**Product**
A fixed support for the main horizontal busbars of a low-voltage switchboard. A row of them, 400 mm apart, carries three phases and neutral.

**Who needs it**
Panel builders, who need bars held apart, insulated and safe in a short circuit. We expect to make 3,000 a year.

**Must fit**
- Cubicle 600 mm deep. Front and rear frame members have holes on the 25 mm grid of DIN 43660, in rows 550 mm apart, give or take 2 mm. Fixing is by M6 screws.
- Four poles at 115 mm pitch, each of one to three copper bars, 100 x 10 mm, corners R1, on edge.
- Connection kits fix the bar centres from each pole's middle: -22.5, +2.5 and +22.5 mm; or, with two bars touching, -7.5, +2.5 and +22.5 mm.
- An M6 point for an earth lug.

**Targets**
- Height at most 180 mm; mass at most 3 kg.
- Fault current 50 kA rms, 110 kA peak.
- 690 V AC. Live to earthed metal: at least 14 mm through air and 16 mm along surfaces.
- Bars run up to 70 K above a 35 °C room and must be free to expand lengthwise.
- Insulation resists tracking and puts itself out.
- Exposed metal to frame: at most 0.1 Ω.
- Designed for type testing to IEC 61439-1.

**Use**
- One fitter lays the bars in from above, with hand tools, while the support stays on the frame.
- Nothing moves in service. The cubicle's covers keep fingers out.

**Our shop**
We make switchboard accessories. Our bending die for short flanges is a 20 mm V, 490 mm long.

**Design reasoning**

**1. What the bars do to the support**

Twelve bars over 400 mm weigh 12 x 1,000 mm² x 400 mm x 8.9 g/cm³ = 43 kg, or 420 N. The fault is far harsher: 0.866 x 2×10⁻⁷ x 110,000² x 0.4 / 0.115 = 7.3 kN sideways on a pole. Neighbouring poles push each other apart, so the forces balance. The best place to close them is inside the insulation, not through the frame.

**2. Open between the bars, closed above and below**

- A full-height insulating plate, split so that bars can be laid in, is simple. At about 456 x 144 x 30 mm less the bars' openings, it is some 3 kg of polyester before any steel. That breaks the mass limit, and it blocks the air beside the bars.
- I choose two slotted combs, one under the bars and one over them, joined by three posts midway between poles. Each comb takes half the fault force, 3.65 kN a pole.
- The lower comb could span the frame alone. The bars' weight would then keep about 29 N m / 1,100 mm³ = 26 MPa of bending in warm plastic for years. A steel channel carries it instead.

**3. One comb for both levels and both bar sets**

The three-slot face takes the spaced bars. The other face has a double and a single slot for the set with two touching. Upper and lower combs are the same moulding, turned over.

- Single slots are 10.25 mm wide at the floor and double ones 20.25 mm. They are 7 mm deep, or 6.5 mm in the second face. Back to back they leave a 15 mm neck.
- The neck sees 3,650 / (15 x 29.5) = 8 MPa of pull, plus 3,650 x 11 / 1,100 = 36 MPa of bending: about 45 MPa. With local peaks I estimate 56 MPa at a well, against 90 in tension.
- Glass-filled polyamide would be easy to mould, but it creeps under a standing clamp at bar heat. I take flame-retardant polyester SMC with 30% long glass.
- Each face has five rimmed wells; the middle three take posts or nuts. The two end rims stand beyond the outer poles, whose weight would otherwise overhang.
- A shallow V marks where the fourth pole can be sawn off for a three-pole board.

**4. Posts that clamp, bars that don't**

Each post is an M6 stud inside a glass-polyester sleeve. Posts moulded onto one face would stop that face being turned outward.

- Wells are 2.5 mm deeper than the slots in either face. A 105.7 mm sleeve therefore always sets the slot floors 100.7 mm apart. The bars keep 0.7 mm of play in height; a 70 K rise uses 0.12 mm of it.
- The lock nuts take 5 N m. Allowing 1.4 N m for their own drag, 3.6 N m / (0.2 x 6 mm) = 3 kN. That puts 14 MPa on the sleeve's ends and 25 MPa on the comb's rims.
- The force runs through washers, combs and sleeve to the channel, and bends neither comb along its length. Conical washers are there to keep it through heat cycles; what creep leaves of it has to be worked out.
- Bars rest only on the lower comb. All twelve slide at about 0.3 x 420 = 126 N.

**5. A shallow channel under the lower comb**

With 105 N at each pole and free ends, the bending moment is 29 N m. The 2.5 mm channel has about 246 mm³ at an anchor hole: 118 MPa, against 141 (0.6 of yield).

- A flat bar of equal strength would be nearly 7 mm thick, bend more, and leave the stud feet exposed.
- A square tube shuts the lower nuts inside. In the 40 mm size it would also make the support 188 mm high.
- The 14.5 mm flanges suit the 20 mm V die and hide the stud feet, which reach 12.3 mm below the deck's top.
- A tab turned up at each end meets the bracket. One M6 bolt at 9 N m clamps about 7.5 kN, so friction holds 1.1 kN against an end load of 210 N.

**6. One bracket for both ends**

The 2 mm bracket is symmetric about mid-height, with two bolt holes; turned over, it fits the other end. Its 8.5 mm frame holes let M6 screws with washers float 1.25 mm each way, which covers the frame's scatter. Between the bolt holes a tapped M6 collar takes the earth lug. Two lips make the web more than 15 times as stiff against pushes along the channel.

**7. Opening it on the frame**

Each stud has its own pair of nuts on the channel, one above and one below the deck. With the three lock nuts off, the upper comb lifts away and the studs stay standing.

The slots aren't symmetric about the pole's middle. As shipped, the outer two of each pole line up, for two bars. For three bars the fitter turns the upper comb half round. If he forgets, it rides 6.3 mm high and the lock nuts catch no full turn, so the mistake shows.

**Making**

- **Comb, 6,000 a year:** compression-moulded SMC. The charge is full-length strips, so that glass runs through the necks. It asks for 1° of draft and rounded roots. Seven blind 7 mm holes core the thick lands, so that they cure through; a side pull draws their pins.
- **Sleeve, 9,000:** pultruded tube, sawn, faced and chamfered. Length matters most.
- **Channel, 3,000:** laser-cut S235, bent, zinc-plated. Tabs go first; the 490 mm die then fits between them for the 483 mm flanges.
- **Bracket, 6,000:** S235 from a progressive die, tumbled and zinc-plated. Holes stay clear of the bends.
- **Bought:** M6 x 160 studs, M6 x 16 bolts, nuts, all-metal lock nuts, wide washers and conical washers.

**Assembly**

1. Bolt the brackets to the channel's tabs, with a conical washer under each head and nut.
2. Run a nut 12.3 mm onto each stud's foot. Stand the stud in the deck; tighten washer and second nut from below to 9 N m.
3. Lower on the first comb, three-slot face up, then the sleeves.
4. Add the second comb, three-slot face down, then wide washers, conical washers and lock nuts.

**Check against the brief**

- **Frame fit:** not shown yet. 566 mm long; holes 50 mm apart, in rows 550 mm apart. Of 2.5 mm float, the frame takes 2; whether our bends keep within the other 0.5 mm has to be worked out.
- **Height and mass:** met, at 2.36 kg and 162 mm, or 163 mm with the two-slot faces turned inward, against 3 kg and 180 mm.
- **Both bar sets, one to three bars:** met, with the combs turned to suit: the slots centre bars at -22.5, +2.5 and +22.5 mm, or -7.5, +2.5 and +22.5 mm.
- **Air and surface distance:** met. The shortest way, from a bar's underside to the deck, is 23.5 mm, against 14 and 16 mm.
- **Bars laid in from above:** missed. Taking off three nuts opens the way, but one fitter can't steady every bar that may topple before the upper comb is on.
- **Free expansion:** shown in height only. I estimate that tolerances, heat and squeeze take 0.6 of the 0.7 mm in height at worst. Two bars in a double slot share 0.25 mm of side play; whether the thickest bars still slide there is to be worked out from the tolerances, then tested.
- **Earth point:** met, by each bracket's tapped M6 collar. **0.1 Ω to frame:** to be tested.
- **Tracking and flame:** to be tested on the chosen grades.
- **Fault current and bar heat:** to be tested. I estimate a 139 MPa peak at a slot root, against 190 in bending when cold. Hot, little margin is left. Before release, the peak must be worked out with a pole's own bars pulling together, and set against the grade's hot strength; if that falls short, the neck must be deeper.
- **IEC 61439-1:** no type test done yet.

**Weak spots still open**

- The brackets rely on fault forces balancing. At the ear's bend, plain 2 mm sheet yields at about 235 x 50 / 43 = 270 N of net side push a bracket. The worst net push has to be worked out; if it is higher, the ear needs a rib.
- With one bolt at each end, a hard push can swivel the channel until bars are in. It can also bend a bare stud. Each end needs a second bolt or a closer stop than the bracket's lower lip, which lets the channel turn some 9°, and the bare studs need a guard; the model has none of these.
- A bar laid in a 7 mm slot leans up to an estimated 4.4° and would topple at 4.7°. The single slots of the other face are 0.5 mm shallower and leave no sure margin, so the fitter must steady those bars. In a double slot, the first bar can topple until the second stands beside it. Before release, each bar needs a removable holder that keeps it upright until the upper comb is on. It has to be worked out what the holder stands on, how it leaves room for a next bar that is 10 mm away or touching, and how it comes out once the comb is down. The model still lacks this holder.

design.py (build123d, millimetres) builds the pieces and their assembly, and ends with product, the parts list, where each made piece names the folder of its shop programs. Its other words: bodies: what moves as one, the first standing still; joints: a tree, each at 0 in the pose drawn; after: joints that move first; holds_by: the pair that keeps a setting, or hand, or load; stops: copies that meet at the end of a range; order: each copy with the way it comes from, and how far; show: about six seconds of the product at work; stands: false if it is held, hung or bolted down; mounted: what a wall, door or bench holds; comes_out: pulls right out; part_of: the larger machine; carries: the load of its use; yearly: how many are made in a year; spec: the ratings, loads, sizes and flows of such a product; turn: leaves its place by turning; tools: tool points with their payload.

FILE: design.py
from math import radians, tan

from build123d import *


# Busbars: flat copper 100 x 10 to EN 13601, corners R1, on edge, up to three a pole
PITCH, BAR_H, BAR_T = 115, 100, 10
POLES = [PITCH * (i - 1.5) for i in range(4)]
TIES = [-PITCH, 0, PITCH]

# Comb: flame-retardant polyester SMC with 30 % long glass, 90 MPa in tension and 190 in bending
COMB_L, COMB_W, COMB_H = 456, 30, 28.5
DRAFT, CORNER_R, EDGE_R = 1, 1.5, 0.5
SLOT_PLAY, SLOT_LEAD, ROOT_R = 0.25, 0.4, 1
THREE_SLOTS, THREE_DEPTH = [(-22.5, 1), (2.5, 1), (22.5, 1)], 7  # place from the pole's middle, bars in the slot
TWO_SLOTS, TWO_DEPTH = [(-2.5, 2), (22.5, 1)], 6.5
GROOVE_X, GROOVE_DEPTH = 129.5, 1  # marks off the fourth pole
END_WELL = 215
WELLS = [-END_WELL, *TIES, END_WELL]
RIM_D, RIM_H, WELL_D = 24.5, 2, 21
WELL_SINK, TIE_HOLE = 2.5, 7.5  # in either face the wells go so much deeper than the slots
CORE_D, CORE_DEPTH, CORE_Z = 7, 20, 13  # seven holes in the back
CORES = [pole - 27 for pole in POLES] + [tie - 21.5 for tie in TIES]
EJECTOR_D, EJECTOR_DEPTH = 5, 0.2
EJECTORS = [-185, -140, -90, -65, -25, 25, 50, 140, 185]
RIM_EJECTOR_D, RIM_EJECTOR_R, RIM_EJECTOR_ANGLE = 4, 15.5, 132

# Sleeve: a post that is clamped between the combs; the bars keep play in height, and slide as they warm
SLEEVE_D = 20
SLEEVE_BORE, SLEEVE_LEAD, BAR_PLAY = 7, 1, 0.7
SLEEVE_L = BAR_H + BAR_PLAY + 2 * WELL_SINK

# Fasteners: M6, class 8.8. Plain nuts take 9 N m; the lock nuts take 5, which puts about 3 kN on each sleeve
THREAD, THREAD_PITCH, TIP = 6, 1, 0.6
HEX_AF, HEX_BLANK_D, HEX_CHAMFER, HEAD_H, NUT_H = 10, 12, 1.1, 4, 5.2
END_BOLT_L = 16
TIE_BOLT_L = 160  # a DIN 976 stud; two nuts at its foot hold it to the channel
LOCK_NUT_H, CROWN_D = 6, 8  # DIN 980, sunk in the upper comb
WASHER_BORE = 6.4
WIDE_WASHER_D, WIDE_WASHER_T = 18, 1.6  # ISO 7093, spreads a tie's load over the polyester and the deck
SPRING_D, SPRING_T, SPRING_LAND, SPRING_FREE, SPRING_H = 14, 1.5, 1, 2, 1.7  # DIN 6796 conical washer, free and fitted

# Both sheet pieces
CLIP, BOLT_HOLE = 3, 7

# Channel
CHANNEL_T, CHANNEL_R, CHANNEL_L, CHANNEL_H, FLANGE_L = 2.5, 3.2, 506, 14.5, 483
TAB_W, TAB_H, TAB_HOLE_H = 28, 29, 19
ANCHOR_HOLE = 6.4  # ISO 273 fine
CHANNEL_W = TAB_W + 2 * (CHANNEL_R + CHANNEL_T)

# Bracket; its ear sits on a cubicle frame with holes on the 25 mm grid of DIN 43660
BRACKET_T, BRACKET_R, BRACKET_H, LIP = 2, 2, 98, 11
WEB_FRONT, WEB_BACK, WEB_HOLE_Z, COLLAR_H = -30, 38, 23.5, 2
EAR_Y, EAR_W, EAR_H, EAR_ROOT_R = 42, 28, 75, 1.5
FRAME_SPAN, FRAME_PITCH, FRAME_HOLE = 550, 50, 8.5  # round the frame's M6 screws, the holes take up the span's scatter
BRACKET_X = CHANNEL_L / 2 + BRACKET_T
EAR_HOLE_X = FRAME_SPAN / 2 - BRACKET_X

# Places in the assembly
TAB_X = CHANNEL_L / 2 - CHANNEL_T
END_BOLT_Z = CHANNEL_H + TAB_HOLE_H
BRACKET_Z = END_BOLT_Z + WEB_HOLE_Z
LOWER_Z = CHANNEL_H + RIM_H
BAR_Z = LOWER_Z + COMB_H - THREE_DEPTH
SLEEVE_Z = BAR_Z - WELL_SINK
UPPER_Z = BAR_Z + BAR_H + BAR_PLAY - THREE_DEPTH + COMB_H
SEAT_Z = UPPER_Z - TWO_DEPTH - WELL_SINK
LOCK_NUT_Z = SEAT_Z + WIDE_WASHER_T + SPRING_H
TOP_Z = UPPER_Z + RIM_H  # the studs end level with the rims: on a comb that rides on a bar, the nuts catch no full turn
ON_BASE = (Align.CENTER, Align.CENTER, Align.MIN)


def slot_row(slots, depth):
    """The slots of one face of the comb, with round roots and a lead-in; the face is y = 0 and the floors lie toward +y."""
    with BuildSketch() as row:
        for offset, bars in slots:
            mouth = bars * BAR_T + SLOT_PLAY + 2 * depth * tan(radians(DRAFT))
            with Locations([(pole + offset, 0) for pole in POLES]):
                Trapezoid(mouth, depth, 90 - DRAFT, align=(Align.CENTER, Align.MIN))
                Trapezoid(mouth + 2 * SLOT_LEAD, 2 * SLOT_LEAD, 45, align=(Align.CENTER, Align.MIN))
        fillet(row.vertices().group_by(Axis.Y)[-1], ROOT_R)
    return row.sketch


def parting_row():
    """The slots and the groove of the two-slot face."""
    slots = slot_row(TWO_SLOTS, TWO_DEPTH)
    with BuildSketch() as row:
        add(slots)
        with Locations((GROOVE_X, 0)):
            RegularPolygon(GROOVE_DEPTH, 4)
    return row.sketch


def make_comb():
    """The two-slot face lies on z = 0, where the mould parts."""
    three_slots, two_slots = slot_row(THREE_SLOTS, THREE_DEPTH), parting_row()
    top, bottom = Plane.XY.offset(COMB_H), Plane.XY.rotated((180, 0, 0))
    wells = [(x, 0) for x in WELLS]
    with BuildPart() as comb:
        with BuildSketch():
            RectangleRounded(COMB_L, COMB_W, CORNER_R)
        extrude(amount=COMB_H, taper=DRAFT)
        fillet(comb.edges().group_by(Axis.Z)[-1], EDGE_R)
        # Bar slots in both faces
        for plane, row in ((Plane.XZ, two_slots), (Plane(top.origin, (1, 0, 0), (0, 1, 0)), three_slots)):
            with BuildSketch(plane):
                add(row)
            extrude(amount=COMB_W, both=True, mode=Mode.SUBTRACT)
        # The groove runs on up both sides
        for side in (-1, 1):
            with BuildSketch(Location((GROOVE_X, side * COMB_W / 2, 0), (side * DRAFT, 0, 0))):
                RegularPolygon(GROOVE_DEPTH, 4)
            extrude(amount=2 * COMB_H, both=True, mode=Mode.SUBTRACT)
        # Rimmed wells in both faces take a sleeve or a nut
        for face, depth in ((top, THREE_DEPTH + WELL_SINK), (bottom, TWO_DEPTH + WELL_SINK)):
            with BuildSketch(face.offset(-EDGE_R)), Locations(wells):
                Circle(RIM_D / 2)
            extrude(amount=EDGE_R + RIM_H, taper=DRAFT)
            with BuildSketch(face.offset(RIM_H)), Locations(wells):
                Circle(WELL_D / 2)
            extrude(amount=-RIM_H - depth, taper=DRAFT, mode=Mode.SUBTRACT)
            fillet(comb.edges(Select.LAST).group_by(Axis(face.origin, face.z_dir))[0], ROOT_R)
            with BuildSketch(face.offset(-depth)), Locations(wells):
                Circle(TIE_HOLE / 2)
            extrude(amount=depth - COMB_H / 2, taper=DRAFT, mode=Mode.SUBTRACT)
        # The thick lands are cored on the neutral plane, to cure through; necks and teeth stay solid
        with BuildSketch(Plane.XZ.offset(-COMB_W / 2)), Locations([(x, CORE_Z) for x in CORES]):
            Circle(CORE_D / 2)
        extrude(amount=CORE_DEPTH, taper=DRAFT, mode=Mode.SUBTRACT)
        # Ejector marks
        with BuildSketch(top):
            with Locations([(x, 0) for x in EJECTORS]):
                Circle(EJECTOR_D / 2)
            with Locations(wells), PolarLocations(RIM_EJECTOR_R, 2, RIM_EJECTOR_ANGLE):
                Circle(RIM_EJECTOR_D / 2)
        extrude(amount=-EJECTOR_DEPTH, mode=Mode.SUBTRACT)
    return comb.part


def make_sleeve():
    with BuildPart() as sleeve:
        Cylinder(SLEEVE_D / 2, SLEEVE_L, align=ON_BASE)
        chamfer(sleeve.edges().filter_by(GeomType.CIRCLE), SLEEVE_LEAD)
        Hole(SLEEVE_BORE / 2)
    return sleeve.part


def u_section(width, height, t, radius):
    """A strip bent to a U, by its outside sizes; its back lies on y = 0."""
    with BuildSketch() as section:
        for inset, mode in ((0, Mode.ADD), (t, Mode.SUBTRACT)):
            with Locations((0, height)):
                RectangleRounded(width - 2 * inset, 2 * (height - inset), radius + t - inset, mode=mode)
        split(bisect_by=Plane.XZ.offset(-height))
    return section.sketch


def make_channel():
    """The deck's top is z = 0: flanges down, tabs up."""
    flanges = u_section(CHANNEL_W, CHANNEL_H, CHANNEL_T, CHANNEL_R)
    tabs = u_section(CHANNEL_L, TAB_H + CHANNEL_T, CHANNEL_T, CHANNEL_R)
    with BuildPart() as channel:
        with BuildSketch(Plane.YZ):
            add(flanges, rotation=180)
        extrude(amount=FLANGE_L / 2, both=True)
        with BuildSketch(Plane.XZ), Locations((0, -CHANNEL_T)):
            add(tabs)
        extrude(amount=TAB_W / 2, both=True)
        chamfer(channel.edges().filter_by(Axis.Y).group_by(Axis.Z)[0], CLIP)
        chamfer(channel.edges().filter_by(Axis.X).group_by(Axis.Z)[-1], CLIP)
        with BuildSketch(Plane.YZ), Locations((0, TAB_HOLE_H)):
            Circle(BOLT_HOLE / 2)
        extrude(amount=CHANNEL_L / 2, both=True, mode=Mode.SUBTRACT)
        with Locations([(x, 0) for x in TIES]):
            Hole(ANCHOR_HOLE / 2)
    return channel.part


def make_bracket():
    """The web's outer face is x = 0 and the lips point to +x. Turned over, it serves the other end."""
    web = u_section(BRACKET_H, LIP, BRACKET_T, BRACKET_R)
    with BuildPart() as bracket:
        with BuildSketch(Plane.ZX.offset(WEB_FRONT)):
            add(web)
        extrude(amount=WEB_BACK - WEB_FRONT)
        with BuildSketch() as ear:
            Polygon((0, WEB_BACK), (BRACKET_T, WEB_BACK), (BRACKET_T, EAR_Y + BRACKET_T),
                    (-EAR_W, EAR_Y + BRACKET_T), (-EAR_W, EAR_Y), (0, EAR_Y), align=None)
            fillet(ear.vertices().sort_by_distance((BRACKET_T, EAR_Y + BRACKET_T))[0], BRACKET_R + BRACKET_T)
            fillet(ear.vertices().sort_by_distance((0, EAR_Y))[0], BRACKET_R)
        extrude(amount=EAR_H / 2, both=True)
        fillet(bracket.edges().filter_by(Axis.X).sort_by_distance((0, WEB_BACK, 0))[:2], EAR_ROOT_R)
        chamfer(bracket.edges().filter_by(Axis.Z).group_by(Axis.X)[-1], CLIP)
        chamfer(bracket.edges().filter_by(Axis.Y).group_by(Axis.X)[0], CLIP)
        with Locations(Plane.XZ), Locations((-EAR_HOLE_X, 0)), GridLocations(0, FRAME_PITCH, 1, 2):
            Hole(FRAME_HOLE / 2)
        with Locations(Plane.YZ):
            # M6 collar for an earth lug, between the two bolt holes
            Cylinder((THREAD + BRACKET_T) / 2, BRACKET_T + COLLAR_H, align=ON_BASE)
            Hole(THREAD / 2)
            with GridLocations(0, 2 * WEB_HOLE_Z, 1, 2):
                Hole(BOLT_HOLE / 2)
    return bracket.part


def hexagon(height):
    with BuildPart() as blank:
        Cylinder(HEX_BLANK_D / 2, height, align=ON_BASE)
        chamfer(blank.edges().filter_by(GeomType.CIRCLE), HEX_CHAMFER)
        with BuildSketch():
            RegularPolygon(HEX_AF / 2, 6, major_radius=False)
        extrude(amount=height, mode=Mode.INTERSECT)
    return blank.part


def make_bolt():
    head = hexagon(HEAD_H)
    with BuildPart() as bolt:
        add(head)
        with BuildSketch():
            Circle(THREAD / 2)
        extrude(amount=-END_BOLT_L)
        chamfer(bolt.edges().sort_by(Axis.Z)[0], TIP)
    return bolt.part


def make_stud():
    with BuildPart() as stud:
        with BuildSketch():
            Circle(THREAD / 2)
        extrude(amount=-TIE_BOLT_L)
        chamfer(stud.edges().filter_by(GeomType.CIRCLE), TIP)
    return stud.part


def make_nut():
    blank = hexagon(NUT_H)
    with BuildPart() as nut:
        add(blank)
        Hole(THREAD / 2)
    return nut.part


def make_lock_nut():
    blank = hexagon(NUT_H)
    with BuildPart() as nut:
        add(blank)
        with Locations((0, 0, NUT_H)):
            Cone(HEX_BLANK_D / 2 - HEX_CHAMFER, CROWN_D / 2, LOCK_NUT_H - NUT_H, align=ON_BASE)
        Hole(THREAD / 2)
    return nut.part


def make_wide_washer():
    with BuildPart() as washer:
        Cylinder(WIDE_WASHER_D / 2, WIDE_WASHER_T, align=ON_BASE)
        Hole(WASHER_BORE / 2)
    return washer.part


def make_spring_washer():
    """As fitted: its rim bears on z = 0, and the nut or head on the land round its bore."""
    bore, rim = WASHER_BORE / 2, SPRING_D / 2
    with BuildPart() as washer:
        with BuildSketch(Plane.XZ):
            Polygon((bore, SPRING_H - SPRING_T), (rim - SPRING_LAND, 0), (rim, 0),
                    (rim, SPRING_T), (bore + SPRING_LAND, SPRING_H), (bore, SPRING_H), align=None)
        revolve()
    return washer.part


def on_ties(z):
    return [Pos(x, 0, z) for x in TIES]


def on_ends(x, outward):
    """Left and right on the end bolts' axis, with z pointing outward (1) or inward (-1)."""
    return [Location((side * x, 0, END_BOLT_Z), (0, side * outward * 90, 0)) for side in (-1, 1)]


def copies(name, first, last):
    return [f"{name}-{i}" for i in range(first, last + 1)]


if __name__ == "__main__":
    comb, sleeve, bracket = make_comb(), make_sleeve(), make_bracket()
    stud, end_bolt, nut, lock_nut = make_stud(), make_bolt(), make_nut(), make_lock_nut()
    wide_washer, spring_washer = make_wide_washer(), make_spring_washer()
    under_deck = [place * Rot(180, 0, 0) for place in on_ties(CHANNEL_H - CHANNEL_T)]
    spring_seats = on_ends(BRACKET_X, 1) + on_ends(TAB_X, -1) + on_ties(SEAT_Z + WIDE_WASHER_T)
    nut_seats = on_ties(CHANNEL_H) + on_ends(TAB_X - SPRING_H, -1) + [seat * Pos(0, 0, WIDE_WASHER_T) for seat in under_deck]
    assembly = Compound(children=[
        Pos(0, 0, CHANNEL_H) * make_channel(),  # Channel-1
        Pos(-BRACKET_X, 0, BRACKET_Z) * bracket,  # Bracket-1
        Location((BRACKET_X, 0, BRACKET_Z), (0, 180, 0)) * bracket,  # Bracket-2
        Pos(0, 0, LOWER_Z) * comb,  # Comb-1
        Location((0, 0, UPPER_Z), (0, 180, 0)) * comb,  # Comb-2
        *[place * sleeve for place in on_ties(SLEEVE_Z)],  # Sleeve
        *[place * stud for place in on_ties(TOP_Z)],  # Tie bolt
        *[seat * end_bolt for seat in on_ends(BRACKET_X + SPRING_H, 1)],  # End bolt
        *[seat * wide_washer for seat in on_ties(SEAT_Z) + under_deck],  # Wide washer
        *[seat * spring_washer for seat in spring_seats],  # Spring washer
        *[seat * nut for seat in nut_seats],  # Nut
        *[seat * lock_nut for seat in on_ties(LOCK_NUT_Z)],  # Lock nut
    ])

# Ratings with three bars a pole and a support every 400 mm; estimates, not type-tested
VOLTS, AMPS, FAULT_KA, FAULT_N, BARS_N = 690, 3200, 50, 7300, 420
EDDY_W = 15  # induced in the channel; the support carries no working current
# As drawn, the outer slots of each pole line up, for two bars; with the upper comb turned half round, all three do
LIFT, HALF_TURN = 35, 180  # lifted so far, the upper comb clears sleeves and studs
NUT_RISE = 50
NUT_TURN = 360 * NUT_RISE / THREAD_PITCH
NUTS, WASHERS = [f"nut {i}" for i in (1, 2, 3)], [f"washers {i}" for i in (1, 2, 3)]
NUTS_OFF = dict.fromkeys(NUTS, NUT_TURN)
ALL_OFF = NUTS_OFF | dict.fromkeys(WASHERS, NUT_RISE)
CLAMP_WASHERS, CLAMP_SPRINGS, CLAMP_NUTS = copies("Wide washer", 1, 3), copies("Spring washer", 5, 7), copies("Lock nut", 1, 3)
UP, DOWN, LEFT, RIGHT = [0, 0, 1], [0, 0, -1], [-1, 0, 0], [1, 0, 0]
product = {
    "name": "Four-pole support for horizontal busbars, 115 mm pitch",
    "yearly": 3000,
    "pieces": {
        "Comb": {"folder": "comb", "material": "SMC", "finish": "#38383a plastic"},
        "Sleeve": {"folder": "sleeve", "material": "pultruded GRP", "finish": "black plastic"},
        "Channel": {"folder": "channel", "material": "mild steel S235", "finish": "zinc steel"},
        "Bracket": {"folder": "bracket", "material": "mild steel S235", "finish": "zinc steel"},
        "Tie bolt": {"bought": f"ROD M6x{TIE_BOLT_L}", "finish": "zinc steel"},
        "End bolt": {"bought": f"ISO4017 M6x{END_BOLT_L}", "finish": "zinc steel"},
        "Nut": {"bought": "ISO4032 M6", "finish": "zinc steel"},
        "Lock nut": {"bought": "all-metal lock nut DIN 980 V M6", "material": "steel", "finish": "zinc steel", "grams": 2.6,
                     "threads": [{"male": False, "d": THREAD, "pitch": THREAD_PITCH, "from": [0, 0, 0], "to": [0, 0, LOCK_NUT_H]}]},
        "Wide washer": {"bought": "washer ISO 7093 6.4 x 18 x 1.6", "material": "steel", "finish": "zinc steel", "grams": 2.8},
        "Spring washer": {"bought": f"conical spring washer DIN 6796 6.4 x 14 x 1.5, free height {SPRING_FREE}",
                          "material": "spring steel", "finish": "zinc steel", "grams": 1.4},
    },
    "bodies": {"frame": [], "upper comb": ["Comb-2"],
               **{name: pair for name, *pair in zip(WASHERS, CLAMP_WASHERS, CLAMP_SPRINGS)},
               **{name: [copy] for name, copy in zip(NUTS, CLAMP_NUTS)}},
    "joints": [
        *[{"name": name, "type": "screw", "on": "frame", "moves": name, "at": [x, 0, LOCK_NUT_Z], "axis": UP,
           "pitch": THREAD_PITCH, "range": [0, NUT_TURN], "comes_out": True} for name, x in zip(NUTS, TIES)],
        *[{"name": name, "type": "slide", "on": "frame", "moves": name, "at": [x, 0, SEAT_Z], "axis": UP,
           "range": [0, NUT_RISE], "after": NUTS_OFF, "comes_out": True, "holds_by": "hand"} for name, x in zip(WASHERS, TIES)],
        # Off its studs the comb is free in the fitter's hand, who turns it end for end; no pin guides it
        {"name": "lift", "type": "turn-slide", "on": "frame", "moves": "upper comb", "at": [0, 0, SEAT_Z], "axis": UP,
         "range": {"slide": [0, LIFT], "turn": [0, HALF_TURN]}, "after": {**ALL_OFF, "lift.slide": LIFT},
         "comes_out": True, "holds_by": "hand"},
    ],
    "stops": [{"joint": "lift.slide", "at": 0, "between": ["Comb-2", "Sleeve-2"]},
              *[{"joint": name, "at": 0, "between": [copy, "Comb-2"]} for name, copy in zip(WASHERS, CLAMP_WASHERS)]],
    "show": [{"move": ALL_OFF, "seconds": 1.4}, {"move": {"lift.slide": LIFT}, "seconds": 0.8},
             {"move": {"lift.turn": HALF_TURN}, "seconds": 1.6},
             {"move": {"lift.slide": 0}, "seconds": 0.8}, {"move": dict.fromkeys(ALL_OFF, 0), "seconds": 1.4}],
    "order": [
        {"put": ["Channel-1"]},
        *[step for i, outside, inside in ((1, LEFT, RIGHT), (2, RIGHT, LEFT)) for step in (
            {"put": [f"Bracket-{i}"], "from": outside, "travel": 30},
            {"put": [f"Spring washer-{i}"], "from": outside, "travel": 30},
            {"put": [f"End bolt-{i}"], "from": outside, "travel": 50},
            {"put": [f"Spring washer-{i + 2}"], "from": inside, "travel": 20},
            {"put": [f"Nut-{i + 3}"], "from": inside, "travel": 20})],
        # A stud's first nut is run on from the foot, to a gauge; the second is tightened from under the deck
        *[step for i in (1, 2, 3) for step in (
            {"group": f"tie {i}", "steps": [{"put": [f"Tie bolt-{i}"]}, {"put": [f"Nut-{i}"], "from": DOWN, "travel": 20}]},
            {"put": [f"@tie {i}"], "from": UP, "travel": 20})],
        *[{"put": put, "from": DOWN, "travel": 20} for put in (copies("Wide washer", 4, 6), copies("Nut", 6, 8))],
        {"put": ["Comb-1"], "from": UP, "travel": 160},
        {"put": copies("Sleeve", 1, 3), "from": UP, "travel": 140},
        *[{"put": put, "from": UP, "travel": LIFT} for put in (["Comb-2"], CLAMP_WASHERS, CLAMP_SPRINGS, CLAMP_NUTS)],
    ],
    "stands": False,
    "mounted": ["Bracket-1", "Bracket-2"],  # by the cubicle's own screws, which also earth it
    "part_of": "low-voltage switchboard",
    "carries": [{"on": ["Comb-1"], "newtons": BARS_N}],
    "spec": {
        "volts": VOLTS, "amps": AMPS, "hz": 50, "ka": FAULT_KA, "bil_kv": 8, "watts_lost": EDDY_W, "cooling": "AN",
        "ip": 0, "grams": 2360, "size": [2 * (BRACKET_X + EAR_W), EAR_Y + BRACKET_T - WEB_FRONT, TOP_Z],
        "mates": [*[[copy, f"holes {FRAME_PITCH}"] for copy in copies("Bracket", 1, 2)],
                  *[[copy, "M6"] for copy in copies("Bracket", 1, 2)],
                  *[[copy, f"slots for bar {BAR_H}x{BAR_T}"] for copy in copies("Comb", 1, 2)]],
        "swap": {"pull": UP, "grip": "Comb-2", "release": NUTS, "live": False, "tools": True},
        # In a fault any two neighbouring poles push each other apart, and each comb takes half of it on its slots' flanks
        "loads": [{"on": copy, "newtons": FAULT_N / 2, "way": way, "at": [x, 0, z]}
                  for copy, z in (("Comb-1", BAR_Z + THREE_DEPTH / 2), ("Comb-2", BAR_Z + BAR_H - THREE_DEPTH / 2))
                  for pair in zip(POLES, POLES[1:]) for x, way in zip(pair, (LEFT, RIGHT))],
    },
}
